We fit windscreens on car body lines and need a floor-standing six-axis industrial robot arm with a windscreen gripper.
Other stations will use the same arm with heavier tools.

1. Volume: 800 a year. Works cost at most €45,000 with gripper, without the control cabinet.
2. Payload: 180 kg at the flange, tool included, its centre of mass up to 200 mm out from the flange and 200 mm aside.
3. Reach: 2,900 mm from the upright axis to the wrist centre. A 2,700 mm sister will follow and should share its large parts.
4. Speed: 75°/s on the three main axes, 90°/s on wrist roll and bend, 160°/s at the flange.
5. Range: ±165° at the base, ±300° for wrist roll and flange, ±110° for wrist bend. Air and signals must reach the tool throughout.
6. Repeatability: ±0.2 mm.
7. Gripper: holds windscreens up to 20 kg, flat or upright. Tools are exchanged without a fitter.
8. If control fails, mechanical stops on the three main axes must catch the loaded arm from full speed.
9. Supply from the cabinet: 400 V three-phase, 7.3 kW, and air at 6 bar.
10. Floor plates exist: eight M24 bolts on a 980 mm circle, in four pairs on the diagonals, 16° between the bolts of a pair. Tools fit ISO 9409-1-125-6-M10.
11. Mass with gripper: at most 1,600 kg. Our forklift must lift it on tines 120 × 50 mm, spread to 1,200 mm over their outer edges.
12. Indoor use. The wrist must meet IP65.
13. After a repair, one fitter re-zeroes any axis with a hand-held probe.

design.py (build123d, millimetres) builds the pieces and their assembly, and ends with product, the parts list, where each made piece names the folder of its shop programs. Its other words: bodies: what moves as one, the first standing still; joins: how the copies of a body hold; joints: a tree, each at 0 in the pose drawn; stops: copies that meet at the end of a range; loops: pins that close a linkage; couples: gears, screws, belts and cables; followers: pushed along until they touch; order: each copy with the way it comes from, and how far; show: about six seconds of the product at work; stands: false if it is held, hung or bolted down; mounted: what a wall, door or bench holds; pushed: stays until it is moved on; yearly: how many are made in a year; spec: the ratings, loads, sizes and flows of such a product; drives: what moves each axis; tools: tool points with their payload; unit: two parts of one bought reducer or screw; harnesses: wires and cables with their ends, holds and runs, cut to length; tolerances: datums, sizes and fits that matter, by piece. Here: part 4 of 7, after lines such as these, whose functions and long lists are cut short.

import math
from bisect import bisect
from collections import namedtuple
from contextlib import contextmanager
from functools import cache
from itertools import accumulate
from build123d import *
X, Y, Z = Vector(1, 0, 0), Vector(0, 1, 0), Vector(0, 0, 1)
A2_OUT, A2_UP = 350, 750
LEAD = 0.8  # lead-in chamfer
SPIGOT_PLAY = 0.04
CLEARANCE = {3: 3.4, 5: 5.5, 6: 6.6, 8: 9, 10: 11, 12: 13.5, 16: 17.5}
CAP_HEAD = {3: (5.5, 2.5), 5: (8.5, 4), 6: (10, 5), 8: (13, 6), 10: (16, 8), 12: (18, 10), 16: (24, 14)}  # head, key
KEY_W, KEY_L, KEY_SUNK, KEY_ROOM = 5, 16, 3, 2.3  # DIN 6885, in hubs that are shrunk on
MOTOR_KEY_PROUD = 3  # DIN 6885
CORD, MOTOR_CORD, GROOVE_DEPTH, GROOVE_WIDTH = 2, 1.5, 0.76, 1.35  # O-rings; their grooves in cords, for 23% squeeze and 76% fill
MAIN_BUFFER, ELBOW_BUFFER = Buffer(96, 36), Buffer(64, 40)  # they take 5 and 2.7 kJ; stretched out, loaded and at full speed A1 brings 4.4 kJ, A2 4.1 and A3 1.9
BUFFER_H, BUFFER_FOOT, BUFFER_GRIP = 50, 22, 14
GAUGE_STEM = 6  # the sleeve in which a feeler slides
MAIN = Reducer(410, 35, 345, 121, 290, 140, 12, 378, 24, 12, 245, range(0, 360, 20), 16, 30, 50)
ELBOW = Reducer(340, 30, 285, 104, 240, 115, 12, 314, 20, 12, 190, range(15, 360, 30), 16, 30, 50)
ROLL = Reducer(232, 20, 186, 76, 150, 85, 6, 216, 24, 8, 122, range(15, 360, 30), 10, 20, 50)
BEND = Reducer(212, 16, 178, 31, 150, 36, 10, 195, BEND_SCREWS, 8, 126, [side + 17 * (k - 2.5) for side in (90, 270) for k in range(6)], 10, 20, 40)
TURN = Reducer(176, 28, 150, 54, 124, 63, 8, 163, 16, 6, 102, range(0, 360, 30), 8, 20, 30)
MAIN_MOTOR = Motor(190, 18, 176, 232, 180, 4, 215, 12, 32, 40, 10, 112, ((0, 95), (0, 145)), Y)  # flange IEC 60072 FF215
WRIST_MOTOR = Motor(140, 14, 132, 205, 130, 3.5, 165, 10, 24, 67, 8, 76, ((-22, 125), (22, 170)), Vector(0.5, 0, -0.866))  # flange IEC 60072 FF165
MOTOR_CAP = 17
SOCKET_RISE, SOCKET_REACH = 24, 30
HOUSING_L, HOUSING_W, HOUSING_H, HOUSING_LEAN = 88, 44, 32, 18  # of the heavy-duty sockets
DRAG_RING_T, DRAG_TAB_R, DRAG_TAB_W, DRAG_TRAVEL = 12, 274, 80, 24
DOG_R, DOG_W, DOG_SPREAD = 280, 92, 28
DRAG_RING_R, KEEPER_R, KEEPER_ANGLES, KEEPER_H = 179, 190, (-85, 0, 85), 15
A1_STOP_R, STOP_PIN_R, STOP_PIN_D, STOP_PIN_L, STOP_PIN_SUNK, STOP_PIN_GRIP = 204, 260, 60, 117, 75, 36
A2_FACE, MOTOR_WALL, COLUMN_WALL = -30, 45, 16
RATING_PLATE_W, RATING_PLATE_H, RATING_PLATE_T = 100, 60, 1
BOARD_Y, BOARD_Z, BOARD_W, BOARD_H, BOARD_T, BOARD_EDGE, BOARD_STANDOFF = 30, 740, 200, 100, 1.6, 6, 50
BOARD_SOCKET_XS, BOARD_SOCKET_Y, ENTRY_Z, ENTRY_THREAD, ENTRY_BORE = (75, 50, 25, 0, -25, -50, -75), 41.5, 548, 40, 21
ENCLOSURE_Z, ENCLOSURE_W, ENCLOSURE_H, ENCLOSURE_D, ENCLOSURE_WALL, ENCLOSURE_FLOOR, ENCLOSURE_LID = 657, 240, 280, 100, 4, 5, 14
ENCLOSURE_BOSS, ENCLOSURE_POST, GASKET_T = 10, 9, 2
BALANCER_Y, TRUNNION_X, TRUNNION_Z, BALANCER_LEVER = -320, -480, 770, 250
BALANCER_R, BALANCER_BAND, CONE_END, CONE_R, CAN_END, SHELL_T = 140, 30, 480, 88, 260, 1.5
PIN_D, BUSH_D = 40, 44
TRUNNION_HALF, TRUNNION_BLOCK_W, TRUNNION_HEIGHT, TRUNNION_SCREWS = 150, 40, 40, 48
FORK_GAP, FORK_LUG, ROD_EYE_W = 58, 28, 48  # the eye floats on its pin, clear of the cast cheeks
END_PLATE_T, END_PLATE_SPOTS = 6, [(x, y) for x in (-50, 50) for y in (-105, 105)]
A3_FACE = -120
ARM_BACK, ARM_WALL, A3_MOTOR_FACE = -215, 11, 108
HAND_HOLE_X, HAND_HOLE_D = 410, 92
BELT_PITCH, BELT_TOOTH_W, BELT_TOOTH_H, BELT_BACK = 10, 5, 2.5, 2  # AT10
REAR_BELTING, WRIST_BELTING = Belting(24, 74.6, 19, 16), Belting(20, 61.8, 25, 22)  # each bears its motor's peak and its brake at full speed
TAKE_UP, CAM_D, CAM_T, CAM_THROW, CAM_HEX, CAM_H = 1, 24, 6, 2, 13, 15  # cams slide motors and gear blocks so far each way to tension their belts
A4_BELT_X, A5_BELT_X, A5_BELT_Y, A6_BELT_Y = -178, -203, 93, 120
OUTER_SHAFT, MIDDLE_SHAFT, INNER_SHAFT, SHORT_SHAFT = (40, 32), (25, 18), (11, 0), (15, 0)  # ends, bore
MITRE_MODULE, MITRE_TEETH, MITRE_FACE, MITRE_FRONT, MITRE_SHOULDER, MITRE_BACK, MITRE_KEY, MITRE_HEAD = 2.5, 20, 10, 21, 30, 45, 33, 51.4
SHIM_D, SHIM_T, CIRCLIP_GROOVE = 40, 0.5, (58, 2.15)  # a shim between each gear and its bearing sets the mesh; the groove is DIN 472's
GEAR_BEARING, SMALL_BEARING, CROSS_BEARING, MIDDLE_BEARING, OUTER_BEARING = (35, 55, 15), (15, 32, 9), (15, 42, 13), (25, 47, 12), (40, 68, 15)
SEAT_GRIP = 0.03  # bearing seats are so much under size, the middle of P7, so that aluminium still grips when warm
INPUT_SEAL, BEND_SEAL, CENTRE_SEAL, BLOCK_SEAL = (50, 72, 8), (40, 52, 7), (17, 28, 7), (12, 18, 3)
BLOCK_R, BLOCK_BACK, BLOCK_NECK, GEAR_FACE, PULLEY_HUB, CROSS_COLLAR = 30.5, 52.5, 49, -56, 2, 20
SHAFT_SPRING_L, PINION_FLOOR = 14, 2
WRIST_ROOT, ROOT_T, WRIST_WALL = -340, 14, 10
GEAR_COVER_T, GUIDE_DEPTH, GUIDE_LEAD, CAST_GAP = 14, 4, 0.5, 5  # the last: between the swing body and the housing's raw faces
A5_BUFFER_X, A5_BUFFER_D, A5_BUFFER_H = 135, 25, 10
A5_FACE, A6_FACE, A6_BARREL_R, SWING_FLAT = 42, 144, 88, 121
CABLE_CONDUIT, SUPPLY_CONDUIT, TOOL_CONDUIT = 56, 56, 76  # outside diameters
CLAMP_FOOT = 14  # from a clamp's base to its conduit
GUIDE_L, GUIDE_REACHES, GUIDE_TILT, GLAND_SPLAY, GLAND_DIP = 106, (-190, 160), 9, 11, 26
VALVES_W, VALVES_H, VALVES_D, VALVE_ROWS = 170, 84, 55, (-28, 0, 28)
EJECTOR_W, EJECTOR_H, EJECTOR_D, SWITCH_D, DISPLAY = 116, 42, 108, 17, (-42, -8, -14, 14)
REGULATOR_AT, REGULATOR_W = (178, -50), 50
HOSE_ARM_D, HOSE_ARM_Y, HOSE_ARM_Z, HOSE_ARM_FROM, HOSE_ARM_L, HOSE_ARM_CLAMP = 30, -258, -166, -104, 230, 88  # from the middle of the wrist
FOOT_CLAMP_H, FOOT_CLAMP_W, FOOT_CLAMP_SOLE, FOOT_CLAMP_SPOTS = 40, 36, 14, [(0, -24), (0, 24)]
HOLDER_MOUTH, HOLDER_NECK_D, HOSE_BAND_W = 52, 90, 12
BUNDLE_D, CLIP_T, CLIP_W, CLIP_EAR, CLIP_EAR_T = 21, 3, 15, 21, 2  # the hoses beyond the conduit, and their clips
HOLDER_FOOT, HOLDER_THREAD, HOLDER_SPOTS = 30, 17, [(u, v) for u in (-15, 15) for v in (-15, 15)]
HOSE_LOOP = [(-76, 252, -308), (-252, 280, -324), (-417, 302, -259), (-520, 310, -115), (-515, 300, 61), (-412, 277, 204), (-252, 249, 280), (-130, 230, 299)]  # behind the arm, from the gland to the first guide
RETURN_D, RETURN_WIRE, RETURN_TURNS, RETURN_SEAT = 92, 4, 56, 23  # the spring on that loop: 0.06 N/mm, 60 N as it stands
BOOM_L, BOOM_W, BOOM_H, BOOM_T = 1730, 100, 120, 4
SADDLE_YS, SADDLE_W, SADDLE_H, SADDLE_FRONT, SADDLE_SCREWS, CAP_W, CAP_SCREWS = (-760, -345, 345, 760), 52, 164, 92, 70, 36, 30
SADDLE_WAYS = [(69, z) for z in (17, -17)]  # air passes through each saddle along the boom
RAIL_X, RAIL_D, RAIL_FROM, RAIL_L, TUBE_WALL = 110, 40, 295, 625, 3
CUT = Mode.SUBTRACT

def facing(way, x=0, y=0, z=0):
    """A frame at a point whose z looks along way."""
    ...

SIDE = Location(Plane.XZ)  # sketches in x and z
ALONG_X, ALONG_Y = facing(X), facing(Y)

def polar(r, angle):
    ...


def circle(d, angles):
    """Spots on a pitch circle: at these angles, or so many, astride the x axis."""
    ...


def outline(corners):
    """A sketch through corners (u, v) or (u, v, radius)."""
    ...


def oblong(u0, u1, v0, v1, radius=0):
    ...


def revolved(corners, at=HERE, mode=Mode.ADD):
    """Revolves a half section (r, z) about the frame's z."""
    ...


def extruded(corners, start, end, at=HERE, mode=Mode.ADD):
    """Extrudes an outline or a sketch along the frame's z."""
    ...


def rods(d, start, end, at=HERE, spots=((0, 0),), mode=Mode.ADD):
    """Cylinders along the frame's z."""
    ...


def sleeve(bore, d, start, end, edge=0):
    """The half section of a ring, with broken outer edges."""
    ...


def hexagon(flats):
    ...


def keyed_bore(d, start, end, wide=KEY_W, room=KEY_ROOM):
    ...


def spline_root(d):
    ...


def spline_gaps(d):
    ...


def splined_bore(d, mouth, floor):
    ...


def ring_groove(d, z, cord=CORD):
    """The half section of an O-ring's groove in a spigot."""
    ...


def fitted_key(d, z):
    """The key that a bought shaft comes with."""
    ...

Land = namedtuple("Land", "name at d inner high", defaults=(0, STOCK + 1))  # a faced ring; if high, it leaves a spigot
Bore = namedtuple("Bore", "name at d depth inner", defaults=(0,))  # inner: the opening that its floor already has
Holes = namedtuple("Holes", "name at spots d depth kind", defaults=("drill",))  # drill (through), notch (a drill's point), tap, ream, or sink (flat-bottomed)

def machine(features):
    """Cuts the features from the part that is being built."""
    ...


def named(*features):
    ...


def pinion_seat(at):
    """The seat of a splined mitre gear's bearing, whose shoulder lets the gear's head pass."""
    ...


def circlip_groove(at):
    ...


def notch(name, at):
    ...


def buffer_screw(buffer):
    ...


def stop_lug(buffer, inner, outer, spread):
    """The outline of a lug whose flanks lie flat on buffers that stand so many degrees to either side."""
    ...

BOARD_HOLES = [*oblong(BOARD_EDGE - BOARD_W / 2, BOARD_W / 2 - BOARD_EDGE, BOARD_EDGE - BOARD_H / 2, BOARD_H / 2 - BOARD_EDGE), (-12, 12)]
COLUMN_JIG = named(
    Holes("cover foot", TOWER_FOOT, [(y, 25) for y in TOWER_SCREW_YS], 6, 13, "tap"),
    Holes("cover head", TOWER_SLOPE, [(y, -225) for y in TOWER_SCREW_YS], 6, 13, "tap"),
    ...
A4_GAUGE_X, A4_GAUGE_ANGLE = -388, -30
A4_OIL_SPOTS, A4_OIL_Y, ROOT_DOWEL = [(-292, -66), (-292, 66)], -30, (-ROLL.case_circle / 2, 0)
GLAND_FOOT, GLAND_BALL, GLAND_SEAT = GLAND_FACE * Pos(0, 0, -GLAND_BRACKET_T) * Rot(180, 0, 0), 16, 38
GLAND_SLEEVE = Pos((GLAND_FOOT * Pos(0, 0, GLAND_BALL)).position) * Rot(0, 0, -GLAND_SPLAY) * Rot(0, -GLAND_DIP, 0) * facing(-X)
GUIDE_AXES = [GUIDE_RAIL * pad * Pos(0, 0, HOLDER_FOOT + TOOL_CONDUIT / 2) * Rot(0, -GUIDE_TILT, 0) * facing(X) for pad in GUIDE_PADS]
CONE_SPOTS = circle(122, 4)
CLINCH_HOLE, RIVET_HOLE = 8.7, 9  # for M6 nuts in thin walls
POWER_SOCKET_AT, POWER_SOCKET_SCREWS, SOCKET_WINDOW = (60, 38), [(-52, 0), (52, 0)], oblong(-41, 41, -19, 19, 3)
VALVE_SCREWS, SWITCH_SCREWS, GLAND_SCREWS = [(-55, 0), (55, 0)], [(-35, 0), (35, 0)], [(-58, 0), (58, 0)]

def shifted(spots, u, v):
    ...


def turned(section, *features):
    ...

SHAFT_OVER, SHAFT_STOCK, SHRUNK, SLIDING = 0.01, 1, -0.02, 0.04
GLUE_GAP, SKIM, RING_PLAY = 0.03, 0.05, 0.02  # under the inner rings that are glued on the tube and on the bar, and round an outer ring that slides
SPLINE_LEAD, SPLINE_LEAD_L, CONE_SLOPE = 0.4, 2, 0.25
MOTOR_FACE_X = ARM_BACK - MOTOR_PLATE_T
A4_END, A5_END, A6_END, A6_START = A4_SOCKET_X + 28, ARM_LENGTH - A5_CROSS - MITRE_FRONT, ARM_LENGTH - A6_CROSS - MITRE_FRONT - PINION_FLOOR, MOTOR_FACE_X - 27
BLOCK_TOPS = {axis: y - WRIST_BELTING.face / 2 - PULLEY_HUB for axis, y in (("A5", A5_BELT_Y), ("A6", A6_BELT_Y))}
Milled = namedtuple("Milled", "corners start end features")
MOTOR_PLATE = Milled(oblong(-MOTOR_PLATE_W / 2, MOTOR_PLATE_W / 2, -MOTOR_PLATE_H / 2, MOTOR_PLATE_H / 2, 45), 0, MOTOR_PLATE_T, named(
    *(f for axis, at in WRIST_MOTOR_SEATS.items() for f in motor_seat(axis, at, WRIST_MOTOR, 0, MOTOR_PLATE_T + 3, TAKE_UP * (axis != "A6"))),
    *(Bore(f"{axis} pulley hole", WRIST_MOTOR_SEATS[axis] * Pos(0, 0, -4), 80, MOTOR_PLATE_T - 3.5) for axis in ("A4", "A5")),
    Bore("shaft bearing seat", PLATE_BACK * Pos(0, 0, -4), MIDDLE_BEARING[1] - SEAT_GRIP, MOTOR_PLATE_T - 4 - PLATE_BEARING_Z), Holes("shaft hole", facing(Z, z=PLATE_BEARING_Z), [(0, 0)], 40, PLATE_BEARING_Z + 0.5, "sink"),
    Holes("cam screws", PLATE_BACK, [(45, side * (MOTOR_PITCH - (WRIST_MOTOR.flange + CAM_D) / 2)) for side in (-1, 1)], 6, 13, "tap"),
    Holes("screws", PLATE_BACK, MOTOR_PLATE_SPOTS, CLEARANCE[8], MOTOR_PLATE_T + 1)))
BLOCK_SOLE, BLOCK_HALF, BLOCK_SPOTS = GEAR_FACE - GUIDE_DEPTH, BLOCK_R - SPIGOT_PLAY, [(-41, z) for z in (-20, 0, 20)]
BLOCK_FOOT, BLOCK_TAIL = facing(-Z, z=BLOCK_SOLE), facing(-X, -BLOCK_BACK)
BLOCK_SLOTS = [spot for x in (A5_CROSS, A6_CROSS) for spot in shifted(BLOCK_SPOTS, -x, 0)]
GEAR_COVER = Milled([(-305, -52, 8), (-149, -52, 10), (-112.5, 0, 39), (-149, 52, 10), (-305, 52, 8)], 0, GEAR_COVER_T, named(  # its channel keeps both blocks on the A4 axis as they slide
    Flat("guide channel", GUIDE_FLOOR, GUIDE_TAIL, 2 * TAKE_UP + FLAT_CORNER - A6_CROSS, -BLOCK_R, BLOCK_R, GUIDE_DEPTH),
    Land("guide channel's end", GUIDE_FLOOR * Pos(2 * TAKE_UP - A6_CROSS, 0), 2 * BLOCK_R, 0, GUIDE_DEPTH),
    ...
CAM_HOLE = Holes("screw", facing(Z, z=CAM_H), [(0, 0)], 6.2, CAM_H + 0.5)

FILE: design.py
def gear_block(axis, nose_radius, *features):
    top = facing(Z, z=BLOCK_TOPS[axis])
    return Milled([(-BLOCK_BACK, -BLOCK_HALF), (BLOCK_R, -BLOCK_HALF, nose_radius), (BLOCK_R, BLOCK_HALF, nose_radius), (-BLOCK_BACK, BLOCK_HALF)], BLOCK_SOLE, BLOCK_TOPS[axis], named(
        Bore("cross gear bore", BLOCK_FOOT, GEAR_BEARING[1] + 0.5, MITRE_SHOULDER - BLOCK_SOLE), Bore("cross gear seat", BLOCK_FOOT, GEAR_BEARING[1] - SEAT_GRIP, MITRE_BACK - BLOCK_SOLE),
        Holes("relief", facing(-Z, z=MITRE_BACK), [(0, 0)], 46, 2, "sink"), Holes("cover screws", BLOCK_FOOT, BLOCK_SPOTS, 6, 17, "tap"),
        Holes("shaft hole", top, [(0, 0)], 35, BLOCK_TOPS[axis] - MITRE_BACK, "sink"),
        Bore("cross bearing seat", top, CROSS_BEARING[1] - SEAT_GRIP, CROSS_BEARING[2] + 1),  # deep enough for any shim
        pinion_seat(BLOCK_TAIL), Bore("pinion room", BLOCK_TAIL, MITRE_HEAD + 0.4, BLOCK_BACK), *features))


GEAR_BLOCKS = {  # the A6 block's neck reaches through the A5 belt, so that each pulley stands right on its bearing
    "A5": gear_block("A5", 4, Bore("nose seal bore", facing(X, BLOCK_R), BLOCK_SEAL[1], 8)),  # bored right through; the seal is pressed in flush
    "A6": gear_block("A6", BLOCK_R - 1, Land("neck", facing(Z, z=BLOCK_TOPS["A5"]), 2 * BLOCK_BACK + 25, BLOCK_NECK, BLOCK_TOPS["A6"] - BLOCK_TOPS["A5"]))}
DOG_FLANKS = stop_lug(MAIN_BUFFER, A1_STOP_R - MAIN_BUFFER.width / 2 - 2, A1_STOP_R + MAIN_BUFFER.width / 2 + 2, DOG_SPREAD)
DOG_NECK = STOP_PIN_R - STOP_PIN_D / 2 - 2
DRAG_DOG = Milled([*DOG_FLANKS[:2], (DOG_NECK, -DOG_W / 2, 11), (DOG_R, -DOG_W / 2, 5), (DOG_R, DOG_W / 2, 5), (DOG_NECK, DOG_W / 2, 11), *DOG_FLANKS[2:]], DRAG_RING_T, BUFFER_H, {})
TRUNNION_BLOCK = Milled(oblong(-66, 66, -TRUNNION_HEIGHT, TRUNNION_HEIGHT), -TRUNNION_BLOCK_W / 2, TRUNNION_BLOCK_W / 2, named(
    Bore("bush seat", facing(Z, z=TRUNNION_BLOCK_W / 2), BUSH_D, TRUNNION_BLOCK_W + 0.5),
    Holes("screws", facing(Y, y=TRUNNION_HEIGHT), [(s * TRUNNION_SCREWS, 0) for s in (-1, 1)], CLEARANCE[16], 2 * TRUNNION_HEIGHT + 1),
    Holes("screw heads", facing(Y, y=TRUNNION_HEIGHT), [(s * TRUNNION_SCREWS, 0) for s in (-1, 1)], 26, 45, "sink")))
SADDLE_BACK = BOOM_W / 2 + 12
SADDLE = Milled([(2, -SADDLE_H / 2), (SADDLE_FRONT, -SADDLE_H / 2, 3), (SADDLE_FRONT, -57, 9), (RAIL_X - 1, -40), (RAIL_X - 1, 40), (SADDLE_FRONT, 57, 9), (SADDLE_FRONT, SADDLE_H / 2, 3),
                 (2, SADDLE_H / 2), (2, BOOM_H / 2), (BOOM_W / 2, BOOM_H / 2, 7), (BOOM_W / 2, -BOOM_H / 2, 7), (2, -BOOM_H / 2)], -SADDLE_W / 2, SADDLE_W / 2, named(
    Holes("clamp screw's head", facing(X, SADDLE_FRONT), [(SADDLE_SCREWS, 0)], 15, SADDLE_FRONT - SADDLE_BACK, "sink"),
    Holes("clamp screw", facing(X, SADDLE_BACK), [(SADDLE_SCREWS, 0)], CLEARANCE[8], SADDLE_BACK), Holes("clamp thread", facing(-X, 2), [(-SADDLE_SCREWS, 0)], 8, 19, "tap"),
    Holes("cap screws", facing(X, RAIL_X - 1), [(s * CAP_SCREWS, 0) for s in (-1, 1)], 8, 18, "tap"),
    *(f for name, side in (("near", -1), ("far", 1)) for f in (Holes(f"{name} air ports", facing(Z * side, z=side * SADDLE_W / 2), SADDLE_WAYS, 8, 11, "tap"),
                                                              Holes(f"{name} air ways", facing(Z * side, z=side * SADDLE_W / 2), SADDLE_WAYS, 6, SADDLE_W / 2 + 1)))))
CAP_EAR = RAIL_X + 14
TUBE_CAP = Milled([(RAIL_X + 1, -40), (CAP_EAR + 8, -40, 6), (RAIL_X + 32, 0, 40), (CAP_EAR + 8, 40, 6), (RAIL_X + 1, 40)], -CAP_W / 2, CAP_W / 2, named(
    Holes("screws", facing(X, CAP_EAR + 12), SADDLE.features["cap screws"].spots, CLEARANCE[8], 26),
    Holes("screw heads", facing(X, CAP_EAR + 12), SADDLE.features["cap screws"].spots, 15, 12, "sink")))


def milled(piece, rail=False):
    with BuildPart() as part:
        extruded(piece.corners, piece.start, piece.end)
        if rail:
            rods(RAIL_D, piece.start, piece.end, spots=[(RAIL_X, 0)], mode=CUT)
        machine(piece.features.values())
    return part.part


def make_motor_plate():
    return milled(MOTOR_PLATE)


def make_drag_dog():
    return milled(DRAG_DOG)


def make_gear_block(axis):
    with BuildPart() as block:
        add(milled(GEAR_BLOCKS[axis]))
        circlip_groove(BLOCK_TAIL)
        chamfer(block.faces().sort_by(Axis.Z)[0].outer_wire().edges(), GUIDE_LEAD)
    return block.part


def make_gear_cover():
    with BuildSketch() as slots, Locations(BLOCK_SLOTS):
        SlotCenterToCenter(2 * TAKE_UP, CLEARANCE[6])
    with BuildPart() as cover:
        add(milled(GEAR_COVER))
        extruded(slots.sketch, 0, GEAR_COVER_T, mode=CUT)
    return cover.part


def make_belt_cam():
    """A 13 mm socket on an extension turns it on its screw until the belt rings at its pitch; then all screws are tightened."""
    with BuildPart() as cam:
        rods(CAM_D, 0, CAM_T, spots=[(CAM_THROW, 0)])
        extruded(hexagon(CAM_HEX), CAM_T, CAM_H)
        machine([CAM_HOLE])
    return cam.part


def make_trunnion_block():
    return milled(TRUNNION_BLOCK)


def make_tube_saddle():
    return milled(SADDLE, rail=True)


def make_tube_cap():
    return milled(TUBE_CAP, rail=True)


# ======== Bought units ========
def races(r):
    """A reducer's main bearings: inner and outer radius, width, and where the two stand; the lip seal lies above them."""
    width = min(20, (r.body_end + r.spigot) // 4)
    return r.carrier_d / 2, (r.carrier_d + r.body_d) / 4, width, (4 - r.spigot, r.body_end - SEAL_W - 2 - width)


SEAL_W = 5


def make_reducer_case(r):
    inner, outer, width, places = races(r)
    with BuildPart() as case:
        revolved(sleeve(2 * inner + 1, r.body_d - SPIGOT_PLAY, -r.spigot, r.body_end, LEAD))
        revolved(sleeve(2 * inner + 1, r.flange_d, 0, r.flange_t, 0.5))
        revolved(sleeve(r.input_d + 0.5, 2 * inner + 2, -r.spigot, 2 - r.spigot))
        rods(inner / 2, -r.spigot, 2 - r.spigot, spots=circle(1.48 * inner, 6), mode=CUT)  # for the oil
        spots = circle(r.case_circle, r.case_angles)
        if r in (BEND, TURN):  # their noses are fluted for the screw heads
            d, end = r.flange_d - 8, r.body_end if r is TURN else r.flange_t + r.case_m
            revolved(sleeve(r.body_d - 4, d, r.flange_t, end, 1))
            rods(CAP_HEAD[r.case_m][0] + 2, r.flange_t, end, spots=spots, mode=CUT)
        rods(r.case_m if r is ROLL else CLEARANCE[r.case_m], 0, r.flange_t, spots=spots, mode=CUT)
        if r is ROLL:
            extruded(oblong(-5, 5, -4.02, 4.02, 4), 0, 11, Pos(ROOT_DOWEL), CUT)  # a slot along the radius: the spigot centres the wrist, the dowel only clocks it
            machine([notch("A4 notch", Rot(0, 0, -A4_GAUGE_ANGLE) * facing(X, r.body_d / 2, 0, WRIST_ROOT - A4_GAUGE_X))])
        for z, w in ((places[0], width), (places[1], width), (r.body_end - SEAL_W, SEAL_W)):
            rods(2 * outer, z, z + w, mode=CUT)
        rods(inner + outer + 2, places[0], places[1], mode=CUT)
        revolved(ring_groove(r.body_d, -r.spigot / 2), mode=CUT)
    return case.part


def make_o_ring(spigot_d, cord=CORD):
    with BuildPart() as ring:
        Torus(ring_groove(spigot_d, 0, cord)[0][0] + cord / 2, cord / 2)
    return ring.part


def make_reducer_carrier(r):
    inner, outer, width, places = races(r)
    with BuildPart() as carrier:
        revolved(sleeve(0, r.carrier_d - SPIGOT_PLAY, 3 - r.spigot, r.length, LEAD))
        rods(inner + outer, places[0] + width + 0.03, places[1] - 0.03)
        rods(r.input_d + 0.06, -r.spigot, r.length - 12 * (r not in (ROLL, BEND)), mode=CUT)
        rods(r.input_d + 12, 9.95, 20.05, mode=CUT)
        if r is MAIN:  # oil port
            rods(18, r.length - 13, r.length, mode=CUT)
        elif r in (ROLL, BEND):
            _, d, width = INPUT_SEAL if r is ROLL else BEND_SEAL
            rods(d, r.length - width, r.length, mode=CUT)
        rods(r.out_m, r.length - r.out_depth, r.length, spots=circle(r.out_circle, r.out_angles), mode=CUT)
    return carrier.part


def make_reducer_bearing(r):
    inner, outer, width, _ = races(r)
    return turned(sleeve(2 * inner + 0.02, 2 * outer, 0, width))


def make_reducer_seal(r):
    inner, outer, _, _ = races(r)
    lip = inner - (outer - inner) / 8  # as it stands before the carrier spreads it
    return turned([(lip, 1), (inner + 2, 0), (outer, 0), (outer, SEAL_W), (inner + 1, SEAL_W), (lip, 2)])


def make_reducer_input(r):
    """The input gear with its shaft end or socket."""
    with BuildPart() as gear:
        rods(r.input_d, 0, r.length - 14)
        rods(r.input_d + 10, 10, 20)
        if r in (MAIN, ELBOW):  # socket for the motor's shaft
            mouth = 8 - (MOTOR_WALL if r is MAIN else A3_MOTOR_FACE - A3_FACE)
            revolved(sleeve(0, r.input_d, mouth, 5, LEAD))
            keyed_bore(MAIN_MOTOR.shaft_d + 0.03, mouth, mouth + MAIN_MOTOR.shaft_l - 6, MAIN_MOTOR.key_w, MOTOR_KEY_PROUD + 0.3)
        elif r is ROLL:  # socket for the outer drive shaft
            revolved(sleeve(0, r.input_d, -r.spigot - INPUT_SEAL[2] - 3, r.length, LEAD))
            rods(OUTER_SHAFT[1] + 1, -r.length, r.length, mode=CUT)
            splined_bore(OUTER_SHAFT[0], r.length, r.length - 30)
        elif r is BEND:  # hollow, with an end for a pulley and a seat for a seal
            rods(r.input_d, -r.spigot, A5_BELT_Y - A5_FACE - WRIST_BELTING.face / 2)
            rods(MIDDLE_SHAFT[0] + SHAFT_OVER, 0, A5_BELT_Y - A5_FACE + WRIST_BELTING.face / 2)
            fitted_key(MIDDLE_SHAFT[0], A5_BELT_Y - A5_FACE)
            rods(CENTRE_SEAL[0] + 2, -20, 70, mode=CUT)
            rods(CENTRE_SEAL[1], -r.spigot, CENTRE_SEAL[2] - r.spigot, mode=CUT)
        else:  # a splined end takes only torque from the mitre gear
            d, end, neck = MIDDLE_SHAFT[0], MITRE_FRONT + 1 - A6_FACE, MITRE_BACK + 2 - A6_FACE
            tip, root = (d - GLUE_GAP) / 2, spline_root(d) / 2 - 0.1
            revolved([(0, end), (root, end), (tip, end + SPLINE_LEAD_L), (tip, neck), (root, neck), (root, -20), (r.input_d / 2, -12), (r.input_d / 2, 0), (0, 0)])
            extruded(spline_gaps(d), end, neck, mode=CUT)
    return gear.part


JOURNAL_D = 35
MOTOR_SEAL, MOTOR_SEAL_Z = (JOURNAL_D, 50, 7), 6  # DIN 3760, and its back; it keeps the reducer's oil out of a main motor and its brake


def motor_rooms(m):
    """Diameter, start and end of the rooms for rotor, brake and resolver."""
    return (m.rotor_d, 36, m.length - 72), (m.rotor_d + 10, m.length - 66, m.length - 36), (60, m.length - 22, m.length - 6)


def motor_socket(m, k):
    """The mouth of the power (0) or the resolver (1) socket."""
    y, z = m.sockets[k]
    return Location(Plane(Vector(m.body / 2 + SOCKET_RISE, y, z) + m.plug_way * SOCKET_REACH, z_dir=m.plug_way))


def make_motor_stator(m):
    def cross(half, notch):
        return [tuple(Vector(u, v).rotate(Axis.Z, a))[:2] for a in range(0, 360, 90) for u, v in ((half, notch - 14), (notch, notch), (notch - 14, half))]

    notch = polar(m.circle / 2, 45)[0] - CAP_HEAD[m.screw_m][0] / 2 - 4
    with BuildPart() as stator:
        extruded(oblong(-m.flange / 2, m.flange / 2, -m.flange / 2, m.flange / 2, m.flange / 10), 0, m.flange_t)
        revolved(sleeve(0, m.spigot_d - SPIGOT_PLAY, -m.spigot, 1, 0.5))
        if m is MAIN_MOTOR:
            revolved(ring_groove(m.spigot_d, -m.spigot / 2, MOTOR_CORD), mode=CUT)
            rods(MOTOR_SEAL[1], -m.spigot, MOTOR_SEAL_Z, mode=CUT)
        extruded(cross(m.body / 2, notch), m.flange_t, m.length - 24)
        extruded(cross(m.body / 2 - 2, notch - 2), m.length - 24, m.length - 22)  # seam of the end cover
        loft([Pos(0, 0, z) * outline(cross(m.body / 2 - less, notch - less)) for z, less in ((m.length - 22, 0), (m.length - 8, 0), (m.length, 8))], ruled=True)
        revolved(sleeve(0, 50, m.length - 3, m.length + MOTOR_CAP, 3))
        head, socket = CAP_HEAD[5]
        for spot in oblong(16 - notch, notch - 16, 16 - notch, notch - 16):  # the end cover's sunk screws
            revolved(sleeve(head, head + 2, m.length - 4, m.length), Pos(spot), CUT)
            extruded(hexagon(socket), m.length - 3, m.length, Pos(spot), CUT)
        for k, (y, z) in enumerate(m.sockets):  # angled M23 sockets
            extruded(oblong(y - 15, y + 15, z - 15, z + 15, 6), m.body / 2 - 1, m.body / 2 + SOCKET_RISE + 15, ALONG_X)
            rods(25, -SOCKET_REACH, 0, motor_socket(m, k))
        rods(m.screw_m + 2, 0, m.flange_t, spots=circle(m.circle, 4), mode=CUT)
        rods(JOURNAL_D + 0.06, -m.spigot, m.length - 3, mode=CUT)
        for (d, start, end), gap in zip(motor_rooms(m), (1.5, 0, 0)):
            rods(d + gap, start, end, mode=CUT)
    return stator.part

def make_motor_rotor(m, hollow=False):
    d, start, end = motor_rooms(m)[0]
    with BuildPart() as rotor:
        rods(JOURNAL_D, -2, m.length - 5)
        rods(d, start + 0.05, end - 0.05)
        if hollow:
            splined_bore(INNER_SHAFT[0], -2, MOTOR_FACE_X - A6_START + SHAFT_SPRING_L)
        else:
            revolved(sleeve(0, m.shaft_d + SHAFT_OVER, -m.shaft_l, 0, LEAD))
            extruded(oblong(0, m.shaft_d / 2 + MOTOR_KEY_PROUD, -m.key_w / 2, m.key_w / 2), 2 - m.shaft_l, -12)
    return rotor.part


def make_motor_brake(m):
    return turned(sleeve(JOURNAL_D + 0.5, *motor_rooms(m)[1]))


def make_motor_resolver(m):
    return turned(sleeve(JOURNAL_D + 0.5, *motor_rooms(m)[2]))


def make_mitre_gear(bore, splined=False):
    """Straight bevel gear with its apex at the origin. The keyway lies on a flank, so that two of them mesh."""
    pitch_r, shoulder = MITRE_MODULE * MITRE_TEETH / 2, MITRE_SHOULDER - SHIM_T
    cone, pressure = pitch_r * math.sqrt(2), math.radians(20)
    toe, tip, journal = 1 - MITRE_FACE / cone, MITRE_MODULE / math.sqrt(2), (GEAR_BEARING[0] + SHAFT_OVER) / 2

    def flank(height, side, size):
        roll = math.acos(min(1, cone * math.cos(pressure) / (cone + height)))
        half = (math.pi * MITRE_MODULE / 4 + 0.05) / cone + math.tan(roll) - roll - math.tan(pressure) + pressure
        return Vector(*polar(pitch_r + height / math.sqrt(2), side * math.degrees(half) * math.sqrt(2)), pitch_r - height / math.sqrt(2)) * size

    heights = [k * MITRE_MODULE for k in (-1.2, -0.7, -0.2, 0.3, 0.8, 1.3)]
    points = [*(flank(h, -1, 1) for h in heights[::-1]), *(flank(h, 1, 1) for h in heights)]
    gap = Solid.make_loft([Wire.make_polygon([p * (size * 2 * pitch_r / (p.X + p.Z)) for p in points]) for size in (toe - 0.03, 1.05)], ruled=True)
    with BuildPart() as gear:
        revolved([(0, MITRE_FRONT), (2 * pitch_r * toe - MITRE_FRONT, MITRE_FRONT), ((pitch_r + tip) * toe, (pitch_r - tip) * toe),
                  (MITRE_HEAD / 2, MITRE_HEAD / 2 * (pitch_r - tip) / (pitch_r + tip)), (MITRE_HEAD / 2, 2 * pitch_r - MITRE_HEAD / 2),
                  (2 * pitch_r - shoulder, shoulder), (journal, shoulder), (journal, MITRE_BACK),
                  (bore / 2 + LEAD, MITRE_BACK), (0, MITRE_BACK - bore / 2 - LEAD)])
        with PolarLocations(0, MITRE_TEETH, 90 / MITRE_TEETH):
            add(gap, mode=CUT)
        if splined:
            splined_bore(bore, MITRE_BACK, MITRE_FRONT + PINION_FLOOR if bore == INNER_SHAFT[0] else 0)
        else:
            keyed_bore(bore + SHRUNK, 0, MITRE_BACK)
    return gear.part


def make_gear_shim():
    return turned(sleeve(GEAR_BEARING[0] + 0.1, SHIM_D, 0, SHIM_T))


def pulley_teeth(b):
    with BuildSketch() as teeth:
        Circle(b.d / 2)
        with PolarLocations(b.d / 2, b.teeth):
            Rectangle(2 * BELT_TOOTH_H, BELT_TOOTH_W + 1.4, mode=CUT)
    return teeth.sketch


def make_pulley(b, bore, flange=1, hub=0):
    """Of a belt's two pulleys one has flanges; the other is chamfered, and slides into the belt."""
    with BuildPart() as part:
        extrude(pulley_teeth(b), b.face / 2 - flange, both=True)
        if flange:
            for side in (-1, 1):
                rods(b.d + 2 * BELT_BACK, side * (b.face / 2 - flange), side * b.face / 2)
        else:
            revolved([(b.d / 2 - BELT_TOOTH_H, b.face / 2), (b.d / 2 + 1, b.width / 2), (b.d / 2 + 1, b.face / 2)], mode=CUT)
        if hub:
            rods(bore + 8, -b.face / 2 - hub, 0)
        keyed_bore(bore + SHRUNK, -b.face, b.face)
    return part.part


SET_SCREW_SEAT, SET_SCREW_L = facing(Y, y=(WRIST_MOTOR.shaft_d + SHAFT_OVER) / 2), 12


def make_motor_pulley():
    b = REAR_BELTING
    with BuildPart() as part:
        extrude(pulley_teeth(b), b.face / 2, both=True)
        keyed_bore(WRIST_MOTOR.shaft_d + SLIDING, -b.face, b.face, WRIST_MOTOR.key_w, MOTOR_KEY_PROUD + 0.3)
        rods(5, -1, b.d / 2, SET_SCREW_SEAT, mode=CUT)
    return part.part


def make_belt(b, centres):
    """AT10 belt round two like pulleys at x = 0 and x = centres."""
    arc = b.teeth * BELT_PITCH / 2

    def tooth(s):
        back, s = divmod(s, centres + arc)
        along = Pos(min(s, centres) - centres / 2, 0) * Rot(0, 0, -180 * max(s - centres, 0) / arc) * Pos(0, b.d / 2)
        return Pos(centres / 2, 0) * Rot(0, 0, 180 * back) * along

    with BuildSketch() as band:
        with Locations((centres / 2, 0)):
            SlotCenterToCenter(centres, b.d + 2 * BELT_BACK)
            SlotCenterToCenter(centres, b.d, mode=CUT)
        with Locations([tooth(s) for s in range(0, round(2 * (centres + arc)), BELT_PITCH)]):
            Rectangle(BELT_TOOTH_W, BELT_TOOTH_H - 0.1, align=(Align.CENTER, Align.MAX))
    with BuildPart() as part:
        extrude(band.sketch, b.width / 2, both=True)
    return part.part


def make_bearing_ring(size, outer):
    bore, d, width = size
    split = bore + 0.32 * (d - bore)
    return turned(sleeve(split + 0.04, d, 0, width, 0.3) if outer else sleeve(bore, split, 0, width))


def make_bush(bore, d, length):
    return turned(sleeve(bore, d, 0, length, 0.4))


def make_shaft_seal(bore, d, width):
    """As it stands before shaft and seat squeeze it; the lip points towards z = width."""
    back, lip = width / 5, bore / 2 + width / 4
    return turned([(bore / 2 + 0.5, 0), (d / 2 + 0.1, 0), (d / 2 + 0.1, width), (d / 2 - 0.7, width), (d / 2 - 0.7, back), (lip, back), (lip, 0.85 * width),
                   (bore / 2 + 0.5, 0.85 * width), (bore / 2 - width / 22, 0.65 * width)])


SPRING_D, SPRING_WIRE, SPRING_TURNS, SPRING_FREE = 7.6, 1.2, 7, 19  # 34 N on a shaft that weighs 12 N


def make_shaft_spring():
    return turned(sleeve(SPRING_D - SPRING_WIRE, SPRING_D + SPRING_WIRE, 0, SHAFT_SPRING_L))


def make_stop_buffer(size):
    """Steel foot, crush body and steel striker; it is renewed after a blow."""
    back, wide = size.length / 2, size.width / 2
    with BuildPart() as buffer:  # drawn as one piece
        for start, end, low, less in ((back - BUFFER_FOOT, back, 0, 0), (6 - back, back - BUFFER_FOOT, 3, 1), (-back, 6 - back, 2, 0)):
            extruded(oblong(less - wide, wide - less, start, end), low, BUFFER_H - less)
        rods(CLEARANCE[8], 0, BUFFER_H, spots=buffer_screw(size), mode=CUT)
        rods(15, BUFFER_GRIP, BUFFER_H, spots=buffer_screw(size), mode=CUT)
    return buffer.part


def make_wrist_buffer():
    return turned([(0, -10), (3, -10), (3, 0), (A5_BUFFER_D / 2, 0), (A5_BUFFER_D / 2, A5_BUFFER_H, 2), (0, A5_BUFFER_H)])


def make_grease_nipple():
    with BuildPart() as nipple:
        revolved([(0, -5.5), (3, -5.5), (3, 3), (2.2, 6), (3.25, 7.5), (2.2, 10), (0, 10)])
        extruded(hexagon(7), 0, 3)
    return nipple.part


def make_drain_fitting():
    with BuildPart() as fitting:
        revolved(sleeve(0, 18, -12, 24, LEAD))
        extruded(hexagon(24), 0, 8)
        rods(8, -12, 24, mode=CUT)
    return fitting.part


def make_key(height):
    with BuildPart() as key:
        with BuildSketch():
            SlotOverall(KEY_L, KEY_W)
        extrude(amount=height)
        chamfer(key.faces().sort_by(Axis.Z)[0].edges() + key.faces().sort_by(Axis.Z)[-1].edges(), 0.3)
    return key.part


def make_ring_keeper():
    return turned([(4.2, 0), (8, 0), (8, DRAG_RING_T + 0.8), (16, DRAG_RING_T + 0.8), (16, KEEPER_H), (4.2, KEEPER_H)])


def make_circlip():
    with BuildPart() as clip:
        revolved(sleeve(49, CIRCLIP_GROOVE[0], 0, 2))
        extruded(oblong(0, 40, -6, 6), 0, 2, mode=CUT)
    return clip.part


BALANCER_SPAN = math.hypot(A2_OUT - BALANCER_LEVER - TRUNNION_X, A2_UP - TRUNNION_Z)
BALANCER_TILT = math.degrees(math.asin((TRUNNION_Z - A2_UP) / BALANCER_SPAN))
ACCUMULATOR_SPOTS, GAUGE_SPOT, BALANCER_BORE, ROD_D = [(0, -56), (0, 56)], (90, 0), 63, 40
PISTON_L, BALANCER_TRAVEL, BORE_END = 35, (-10, 340), CONE_END - 15  # it follows A2 to the end of the buffer's stroke
PISTON_Z = BORE_END - BALANCER_TRAVEL[1] - PISTON_L


def make_balancer_cylinder():
    with BuildPart() as cylinder:
        revolved(sleeve(0, 2 * BALANCER_R + 10, -BALANCER_BAND, BALANCER_BAND, 3))
        revolved([(0, 0), (44, 0), (44, CONE_END - 16), (70, CONE_END - 16), (70, CONE_END), (42, CONE_END), (42, CONE_END + 15, 3), (0, CONE_END + 15)])
        rods(14, 0, CONE_END - 10, spots=[(0, -55)])  # oil line to the rod side
        rods(60, 0.1 - TRUNNION_HALF, TRUNNION_HALF - 0.1, ALONG_X)
        revolved(sleeve(0, PIN_D - SPIGOT_PLAY, -TRUNNION_HALF - TRUNNION_BLOCK_W, TRUNNION_HALF + TRUNNION_BLOCK_W, 1), ALONG_X)
        rods(16, -CAN_END, 0, spots=END_PLATE_SPOTS)
        rods(8, -CAN_END, 18 - CAN_END, spots=END_PLATE_SPOTS, mode=CUT)
        rods(6, CONE_END - 14, CONE_END, spots=CONE_SPOTS, mode=CUT)
        rods(18, -BALANCER_BAND, 16 - BALANCER_BAND, spots=ACCUMULATOR_SPOTS, mode=CUT)
        rods(10, -BALANCER_BAND, 12 - BALANCER_BAND, spots=[GAUGE_SPOT], mode=CUT)
        rods(BALANCER_BORE, PISTON_Z + BALANCER_TRAVEL[0], BORE_END, mode=CUT)
        rods(ROD_D + 0.06, PISTON_Z, CONE_END + 15, mode=CUT)
    return cylinder.part


def make_balancer_rod():
    with BuildPart() as rod:
        rods(BALANCER_BORE - 0.06, PISTON_Z, PISTON_Z + PISTON_L)
        rods(ROD_D, PISTON_Z, BALANCER_SPAN - 30)
        revolved(sleeve(PIN_D, 80, -ROD_EYE_W / 2, ROD_EYE_W / 2, 2), facing(X, z=BALANCER_SPAN))
    return rod.part


def make_accumulator():
    return turned([(0, -14), (9, -14), (9, 0), (14, 0), (14, 14), (50, 14, 34), (50, 200, 40), (8, 200), (8, 216), (0, 216)])


def make_pressure_gauge():
    return turned([(0, -10), (5, -10), (5, 0), (7, 0), (7, 16), (25, 16), (25, 40), (22, 40), (22, 38), (0, 38)])


def socket_head(section, key, top, depth):
    with BuildPart() as part:
        revolved(section)
        extruded(hexagon(key), top - depth, top, mode=CUT)
    return part.part


def make_cap_screw(m, length):
    head, key = CAP_HEAD[m]
    return socket_head([(0, -length), (m / 2 - 0.5, -length), (m / 2, 0.5 - length), (m / 2, 0), (head / 2, 0), (head / 2, 0.9 * m), (head / 2 - 0.1 * m, m), (0, m)], key, m, 0.55 * m)


def make_low_head_screw():
    return socket_head([(0, -30), (3.5, -30), (4, -29.5), (4, 0), (6.5, 0), (6.5, 4.5), (6, 5), (0, 5)], 5, 5, 3.8)


def make_button_screw():
    return socket_head([(0, -12), (3, -12), (3, 0), (5.25, 0), (5.25, 3.3, 2.8), (0, 3.3)], 4, 3.3, 2)


def make_set_screw():
    return socket_head([(0, -SET_SCREW_L), (1.9, -SET_SCREW_L), (2.5, 0.6 - SET_SCREW_L), (2.5, 0), (0, 0)], 2.5, 0, 4.5)


def make_lock_nut():
    with BuildPart() as nut:
        extruded(hexagon(13), 0, 6.8)
        revolved(sleeve(0, 12.2, 5, 9.2, 0.9))
        rods(8, 0, 10, mode=CUT)
    return nut.part


def make_clinch_nut():
    return turned([(3, -2.3), (CLINCH_HOLE / 2, -2.3), (CLINCH_HOLE / 2, 0), (5.5, 0), (5.5, 4), (3, 4)])


RIVET_NUT_D = 6  # thread
RIVET_NUT_BODY = 8.9  # body diameter
RIVET_NUT_HEAD = 13  # head diameter
RIVET_NUT_HT = 1.5  # head thickness
RIVET_NUT_L = 18  # whole length before setting
RIVET_NUT_TL = 6.5  # threaded length, at the far end
RIVET_NUT_NECK = 7.2  # bore of the thin-walled neck


def make_rivet_nut_nut():
    with BuildPart() as nut:
        Cylinder(RIVET_NUT_HEAD / 2, RIVET_NUT_HT, align=(Align.CENTER, Align.CENTER, Align.MIN))
        Cylinder(RIVET_NUT_BODY / 2, RIVET_NUT_L - RIVET_NUT_HT, align=(Align.CENTER, Align.CENTER, Align.MAX))
        chamfer(nut.faces().sort_by(Axis.Z)[0].edges(), 0.4)
        with Locations((0, 0, (RIVET_NUT_HT - RIVET_NUT_L) / 2 - 0.3)):
            with PolarLocations(RIVET_NUT_BODY / 2, 24):  # straight knurl
                Box(0.3, 0.06 * RIVET_NUT_BODY, RIVET_NUT_L - RIVET_NUT_HT - 0.6, mode=Mode.SUBTRACT)
        Cylinder(RIVET_NUT_D / 2, 3 * RIVET_NUT_L, mode=Mode.SUBTRACT)
        with Locations((0, 0, RIVET_NUT_HT - RIVET_NUT_L + RIVET_NUT_TL)):  # the neck that folds
            Cylinder(RIVET_NUT_NECK / 2, RIVET_NUT_L, align=(Align.CENTER, Align.CENTER, Align.MIN), mode=Mode.SUBTRACT)
    return nut.part


LUG_SEAT = 5


def make_earth_stud():
    with BuildPart() as stud:
        revolved(sleeve(0, 8, -12, LUG_SEAT + 12, 0.5))
        extruded(hexagon(17), 0, LUG_SEAT)
        extruded(hexagon(13), LUG_SEAT + 3, LUG_SEAT + 10)  # its nut, drawn in one with it
    return stud.part


def make_oil_plug():
    return socket_head([(0, -12), (9, -12), (9, 0), (11.5, 0), (11.5, 4, 0.8), (0, 4)], 8, 4, 7.5)


def make_gauge_cartridge(reach):
    with BuildPart() as gauge:  # its sprung feeler is drawn at rest, in one with it
        revolved([(0, -reach), (1.5, 1.5 - reach), (1.5, 5 - reach), (GAUGE_STEM / 2, 8 - reach), (GAUGE_STEM / 2, -9), (4, -9), (4, 0), (0, 0)])
        extruded(hexagon(17), 0, 6)
        revolved([(0, 6), (8, 6), (8, 16, 2), (3, 16), (3, 13), (0, 13)])
    return gauge.part


def make_standoff():
    with BuildPart() as standoff:
        extruded(hexagon(5.5), 0, BOARD_STANDOFF)
        rods(3, -6, 0)
        rods(3, BOARD_STANDOFF - 9, BOARD_STANDOFF, mode=CUT)
    return standoff.part


def make_resolver_board():
    with BuildPart() as board:
        extruded(oblong(-BOARD_W / 2, BOARD_W / 2, -BOARD_H / 2, BOARD_H / 2), 0, BOARD_T)
        rods(3.2, 0, BOARD_T, spots=BOARD_HOLES, mode=CUT)
        rods(3, 0, BOARD_T, spots=[(x + u, BOARD_SOCKET_Y + 4.32) for x in BOARD_SOCKET_XS for u in ((-2.36, 2.36) if x in BOARD_SOCKET_XS[:6] else [0])], mode=CUT)  # pegs of the Micro-Fit sockets
    return board.part


ENCLOSURE_RIM, ENTRY_SPOT = ENCLOSURE_D - ENCLOSURE_LID - 0.8 * GASKET_T, (0, ENCLOSURE_Z - ENTRY_Z)
BOARD_SPOTS = shifted(BOARD_HOLES, 0, ENCLOSURE_Z - BOARD_Z)


def enclosure_plan(inset=0, radius=0):
    return oblong(inset - ENCLOSURE_W / 2, ENCLOSURE_W / 2 - inset, inset - ENCLOSURE_H / 2, ENCLOSURE_H / 2 - inset, radius)


LID_SPOTS = enclosure_plan(ENCLOSURE_POST - 1)


def enclosure_wall(height, room_from, room_to):
    extruded(enclosure_plan(0, ENCLOSURE_POST - 2), 0, height)
    extruded(enclosure_plan(ENCLOSURE_WALL, ENCLOSURE_POST), room_from, room_to, mode=CUT)
    rods(2 * ENCLOSURE_POST - 3, 0, height, spots=LID_SPOTS)


def make_enclosure():
    with BuildPart() as box:
        enclosure_wall(ENCLOSURE_RIM, ENCLOSURE_FLOOR, ENCLOSURE_RIM)
        rods(9, 1, ENCLOSURE_BOSS, spots=BOARD_SPOTS)
        rods(3, ENCLOSURE_BOSS - 8, ENCLOSURE_BOSS, spots=BOARD_SPOTS, mode=CUT)
        rods(6, ENCLOSURE_RIM - 14, ENCLOSURE_RIM, spots=LID_SPOTS, mode=CUT)
        rods(CLEARANCE[6], 0, ENCLOSURE_FLOOR, spots=COLUMN_JIG["enclosure screws"].spots, mode=CUT)
        rods(ENTRY_THREAD, 0, ENCLOSURE_FLOOR, spots=[ENTRY_SPOT], mode=CUT)
    return box.part


def make_enclosure_lid(height=ENCLOSURE_LID, top=ENCLOSURE_WALL):
    with BuildPart() as lid:
        enclosure_wall(height, 0, height - top)
        rods(CLEARANCE[6], 0, height, spots=LID_SPOTS, mode=CUT)
    return lid.part


def make_enclosure_gasket():
    return make_enclosure_lid(GASKET_T, 0)


def make_cable_gland():
    with BuildPart() as gland:  # its halves and its slit insert are drawn as one piece
        revolved([(0, -8), (ENTRY_THREAD / 2, -8), (ENTRY_THREAD / 2, 0), (22, 0), (22, 24, 6), (0, 24)])
        extruded(hexagon(46), 0, 7)
        rods(ENTRY_BORE, -8, 24, mode=CUT)
    return gland.part


def make_blanking_cap():
    r = HAND_HOLE_D / 2 + 1  # tight enough for a cored hole
    return turned([(0, 0), (r, 0, 2), (r, -9), (r - 2, -12), (r - 5, -12), (r - 5, -3), (0, -3)])


def make_rating_plate():
    with BuildPart() as plate:
        extruded(oblong(-RATING_PLATE_W / 2, RATING_PLATE_W / 2, -RATING_PLATE_H / 2, RATING_PLATE_H / 2, 3), 0, RATING_PLATE_T)
    return plate.part


def socket_housing():
    extruded(oblong(-62, 62, -25, 25, 5), 0, 5)
    extruded(oblong(-HOUSING_L / 2, HOUSING_L / 2, -HOUSING_W / 2, HOUSING_W / 2, 5), 5, HOUSING_H)
    rods(CLEARANCE[6], 0, 5, spots=POWER_SOCKET_SCREWS, mode=CUT)


def make_power_socket():
    with BuildPart() as socket:
        socket_housing()
        extruded(oblong(-40, 40, -18, 18, 3), -16, 0)
        extruded(oblong(-40, 40, -18, 18, 3), 18, HOUSING_H, mode=CUT)
    return socket.part


def make_spare_housing():
    with BuildPart() as housing:
        socket_housing()
        extruded(oblong(-40, 40, -18, 18, 3), 0, HOUSING_H, mode=CUT)
    return housing.part


def make_housing_cover():
    long, wide = HOUSING_L / 2 + 1, HOUSING_W / 2 + 1
    with BuildPart() as cover:  # its two locking levers are drawn shut, in one with it
        extruded(oblong(-long, long, -wide, wide, 6), 0, 18)
        fillet(cover.faces().sort_by(Axis.Z)[-1].edges(), 4)
        for u in (-24, 24):
            for v in (-wide - 2.5, wide - 0.5):
                extruded(oblong(u - 7, u + 7, -22, 12, 6), v, v + 3, SIDE)
            rods(6, -wide - 5, wide + 5, SIDE, [(u, 6)])
    return cover.part


def make_capped_coupling():
    with BuildPart() as coupling:  # drawn in one with its cap
        add(make_panel_port(22, 24))
        revolved(sleeve(0, 26, 20, 38, 2))
    return coupling.part


def make_panel_port(d, length):
    """A round socket or coupling with an M20 x 1.5 tail."""
    with BuildPart() as part:
        extruded(hexagon(27), 0, 6)
        rods(20, -16, 0)
        revolved(sleeve(d - 7, d, 6, length, 1))
    return part.part


def make_panel_nut():
    with BuildPart() as nut:
        extruded(hexagon(27), 0, 5)
        rods(20, 0, 5, mode=CUT)
    return nut.part


CLAMP_SLEEVE = [(CLEARANCE[8] / 2, 0), (8, 0), (8, 2), (10, 2), (10, 4), (8, 4), (8, 6), (CLEARANCE[8] / 2, 6)]


def conduit_clamp(d, foot, plan, section, tilt=0):
    """A two-part clamp along x on a foot; section is its ring, (r, x)."""
    axis = Pos(0, 0, foot + d / 2) * Rot(0, -tilt, 0) * facing(X)  # drawn shut, as one piece
    extruded(plan, 0, foot + d / 4)
    rods(2 * min(section)[0] + 8, -30, 30, axis, mode=CUT)
    revolved(section, axis)


def make_conduit_clamp(tapped=False):
    r = CABLE_CONDUIT / 2
    with BuildPart() as clamp:
        conduit_clamp(CABLE_CONDUIT, CLAMP_FOOT, oblong(-12, 12, -18, 18, 3), [(r, -16, 3), (r + 9, -16, 2), (r + 9, 16, 2), (r, 16, 3)])
        if tapped:
            rods(8, 0, CLAMP_FOOT - 2, mode=CUT)
        else:
            revolved([(0, 0), *CLAMP_SLEEVE[1:-1], (7, 6), (7, 2 * CABLE_CONDUIT), (0, 2 * CABLE_CONDUIT)], mode=CUT)
    return clamp.part


def make_clamp_sleeve():
    """Moulded into a clamp's foot, so that the screw tightens on steel."""
    return turned(CLAMP_SLEEVE)


def hose_holder(section, tilt=0):
    with BuildPart() as holder:
        conduit_clamp(TOOL_CONDUIT, HOLDER_FOOT, oblong(-22, 22, -22, 22, 4), section, tilt)
        rods(6, 0, HOLDER_THREAD, spots=HOLDER_SPOTS, mode=CUT)
    return holder.part


def make_hose_guide():
    r = TOOL_CONDUIT / 2
    half = [(r + 8.5, 1), (r + 8.5, 27, 120), (r + 19, GUIDE_L / 2), (r + 22, GUIDE_L / 2 - 2), (r + 16, 26), (r + 22, 22), (r + 22, 10), (r + 16, 8)]
    return hose_holder(half + [(u, -v, *blend) for u, v, *blend in half[::-1]], GUIDE_TILT)


def make_hose_end_holder():
    """From its mouth up: neck, clamp ring, ball sleeve with its rib, and collar. Its bore opens like a trumpet."""
    r, neck = TOOL_CONDUIT / 2, HOLDER_NECK_D / 2
    return hose_holder([(r, -HOLDER_MOUTH), (neck, -HOLDER_MOUTH), (neck, -26), (67, -24, 3), (67, -12), (63, -10), (63, 2), (67, 4), (67, 14), (61, 16), (67, 46, 30), (67, 54),
                        (73, 56, 2), (73, 66, 3), (55, 76), (56, 90), (65, 94, 3), (65, 110, 4), (58, 110, 2), (r, 52, 260), (r, 0)])


CLIP_AXIS = facing(X, 0, CLIP_EAR, BUNDLE_D / 2 + CLIP_T + 0.5)


def make_hose_clip():
    with BuildPart() as clip:
        extruded(oblong(1 - CLIP_W / 2, CLIP_W / 2 - 1, -8, CLIP_EAR + 3, 3), 0, CLIP_EAR_T)
        revolved(sleeve(BUNDLE_D, BUNDLE_D + 2 * CLIP_T, -CLIP_W / 2, CLIP_W / 2), CLIP_AXIS)
        rods(CLEARANCE[6], 0, CLIP_EAR_T, mode=CUT)
    return clip.part


def make_hose_band():
    with BuildPart() as band:  # its worm is drawn in one with it
        revolved(sleeve(HOLDER_NECK_D - CLAMP_BITE, HOLDER_NECK_D + 2, 0, HOSE_BAND_W))
        revolved(sleeve(0, 10, -13, 13, 1), facing(Y, HOLDER_NECK_D / 2 + 5.2, 0, HOSE_BAND_W / 2))
    return band.part


def make_foot_clamp():
    """Clamps a tube along x; its sole lies under the tube."""
    with BuildPart() as clamp:
        extruded(oblong(-FOOT_CLAMP_W / 2, FOOT_CLAMP_W / 2, -34, 34, 5), -FOOT_CLAMP_H, FOOT_CLAMP_SOLE - FOOT_CLAMP_H)
        extruded(oblong(-15, 15, -14, 14, 3), -FOOT_CLAMP_H, 0)
        extruded(oblong(-12, 12, -9, 9, 3), 0, 36)
        revolved(sleeve(0, HOSE_ARM_D + 16, -FOOT_CLAMP_W / 2, FOOT_CLAMP_W / 2, 1.5), ALONG_X)
        rods(HOSE_ARM_D - CLAMP_BITE, -FOOT_CLAMP_W, FOOT_CLAMP_W, ALONG_X, mode=CUT)
        extruded(oblong(-FOOT_CLAMP_W, FOOT_CLAMP_W, -1, 1), 0, 37, mode=CUT)
        rods(8, -FOOT_CLAMP_H, FOOT_CLAMP_SOLE - FOOT_CLAMP_H, spots=FOOT_CLAMP_SPOTS, mode=CUT)
        clamp_screw_holes(FOOT_CLAMP_SCREWS)
    return clamp.part


def make_return_spring():
    seats = GLAND_SLEEVE * Pos(0, 0, GLAND_SEAT + RETURN_WIRE / 2), GUIDE_AXES[0] * Pos(0, 0, -RETURN_SEAT)
    loop = Edge.make_spline([seats[0].position, *map(Vector, HOSE_LOOP), seats[1].position], [seat.z_axis.direction for seat in seats])
    count, out, stations = 2 * RETURN_TURNS, Y, []
    for k in range(count + 1):  # the wire's place and heading at each half turn
        along = loop % (k / count)
        out = (along * out.dot(along) - out).normalized()
        stations.append((loop @ (k / count) + out * RETURN_D / 2, along.cross(out)))
    with BuildPart() as spring:
        with BuildSketch(Plane(stations[0][0], z_dir=stations[0][1])):
            Circle(RETURN_WIRE / 2)
        with BuildLine():
            for (start, away), (end, home) in zip(stations, stations[1:]):  # two tangent arcs
                lean, turn = (end - start).dot(away + home), 2 - 2 * away.dot(home)
                leg = (math.sqrt(lean ** 2 + turn * (end - start).length ** 2) - lean) / turn
                middle = (start + end + (away - home) * leg) / 2
                TangentArc(middle, end, tangent=TangentArc(start, middle, tangent=away) % 1)
        sweep()
    return spring.part


def make_wear_ring():
    r = TOOL_CONDUIT / 2
    return turned([(r, -17), (r + 5, -17, 2), (r + 11, -7, 6), (r + 11, 7, 6), (r + 5, 17, 2), (r, 17)])


def make_conduit_gland():
    sleeve_at = GLAND_FOOT.inverse() * GLAND_SLEEVE
    with BuildPart() as gland:  # its ball sleeve is drawn in one with the flange
        extruded(oblong(-70, 70, -50, 50, 24), 0, 6)
        revolved([(0, 3), (48, 3), (53, GLAND_BALL, 30), (46, GLAND_BALL + 20), (0, GLAND_BALL + 20)])
        revolved(sleeve(0, TOOL_CONDUIT + 14, 0, 35), sleeve_at)
        revolved(sleeve(0, RETURN_D + RETURN_WIRE + 10, 30, 62, 2), sleeve_at)  # this collar grips the return spring's first coil
        rods(RETURN_D + RETURN_WIRE, GLAND_SEAT, 70, sleeve_at, mode=CUT)
        rods(TOOL_CONDUIT, -45, 70, sleeve_at, mode=CUT)
        split(bisect_by=Plane.XY)
        rods(6, 0, 6, spots=GLAND_SCREWS, mode=CUT)
    return gland.part


VALVE_PORTS = [facing(-Y, u, -VALVES_H / 2, 44) for u in (-45, -67, 60)]
EJECTOR_PORTS = {name: facing(X, EJECTOR_W / 2, 0, w) for name, w in (("air", 60), ("vacuum", 92))}
REGULATOR_PORTS = [facing(X * side, side * REGULATOR_W / 2, 0, REGULATOR_W / 2) * Rot(0, 0, 90 * side) for side in (-1, 1)]
REGULATOR_AXIS = facing(Y, z=REGULATOR_W / 2)
BOWL_SEAT, BOWL_THREAD, GAUGE_PORT = REGULATOR_AXIS * facing(-Z, z=-REGULATOR_W / 2), 20, Pos(0, 0, REGULATOR_W)


def make_valve_terminal():
    wide, high = VALVES_W / 2, VALVES_H / 2
    with BuildPart() as valves:
        extruded(oblong(-wide, wide, -high, high, 3), 0, VALVES_D)
        extruded(oblong(-wide, -48, -high, high, 3), VALVES_D, VALVES_D + 30)  # bus node and air inlet
        rods(6, 0, 14, spots=VALVE_SCREWS, mode=CUT)
        for at in VALVE_PORTS:
            rods(10, -10, 0, at, mode=CUT)
    return valves.part


def make_solenoid_valve():
    with BuildPart() as valve:
        extruded(oblong(-11, 11, 0, 30, 4), -45, 42, ALONG_X)
        extruded(oblong(-9, 9, 4, 24, 2), 42, 46, ALONG_X)
        extruded(oblong(-12, 12, 0, 34, 3), 46, 82, ALONG_X)  # coil
        rods(6, 30, 32, spots=[(-32, 0), (12, 0)])  # screws
        rods(8, 30, 34, spots=[(32, 0)])  # manual override
    return valve.part


def make_vacuum_ejector():
    wide, high = EJECTOR_W / 2, EJECTOR_H / 2
    with BuildPart() as ejector:
        extruded(oblong(-wide, wide, -high, high, 3), 0, EJECTOR_D)
        for w in (42, 75):  # seams between base, pilot valves and nozzle
            extruded(outline(oblong(-70, 70, -30, 30)) - outline(oblong(2 - wide, wide - 2, 2 - high, high - 2, 2)), w, w + 3, mode=CUT)
        rods(6, 0, 14, spots=SWITCH_SCREWS, mode=CUT)
        for at in EJECTOR_PORTS.values():
            rods(10, -10, 0, at, mode=CUT)
    return ejector.part


def make_vacuum_switch():
    with BuildPart() as switch:
        extruded(oblong(-EJECTOR_W / 2, EJECTOR_W / 2, -EJECTOR_H / 2, EJECTOR_H / 2, 3), 0, SWITCH_D)
        chamfer(switch.faces().sort_by(Axis.Z)[-1].edges(), 1.5)
        extruded(oblong(*DISPLAY, 1), SWITCH_D - 3, SWITCH_D, mode=CUT)
        rods(9, SWITCH_D, SWITCH_D + 2.5, spots=[(u, v) for u in (6, 24) for v in (-8, 8)])  # keys
    return switch.part
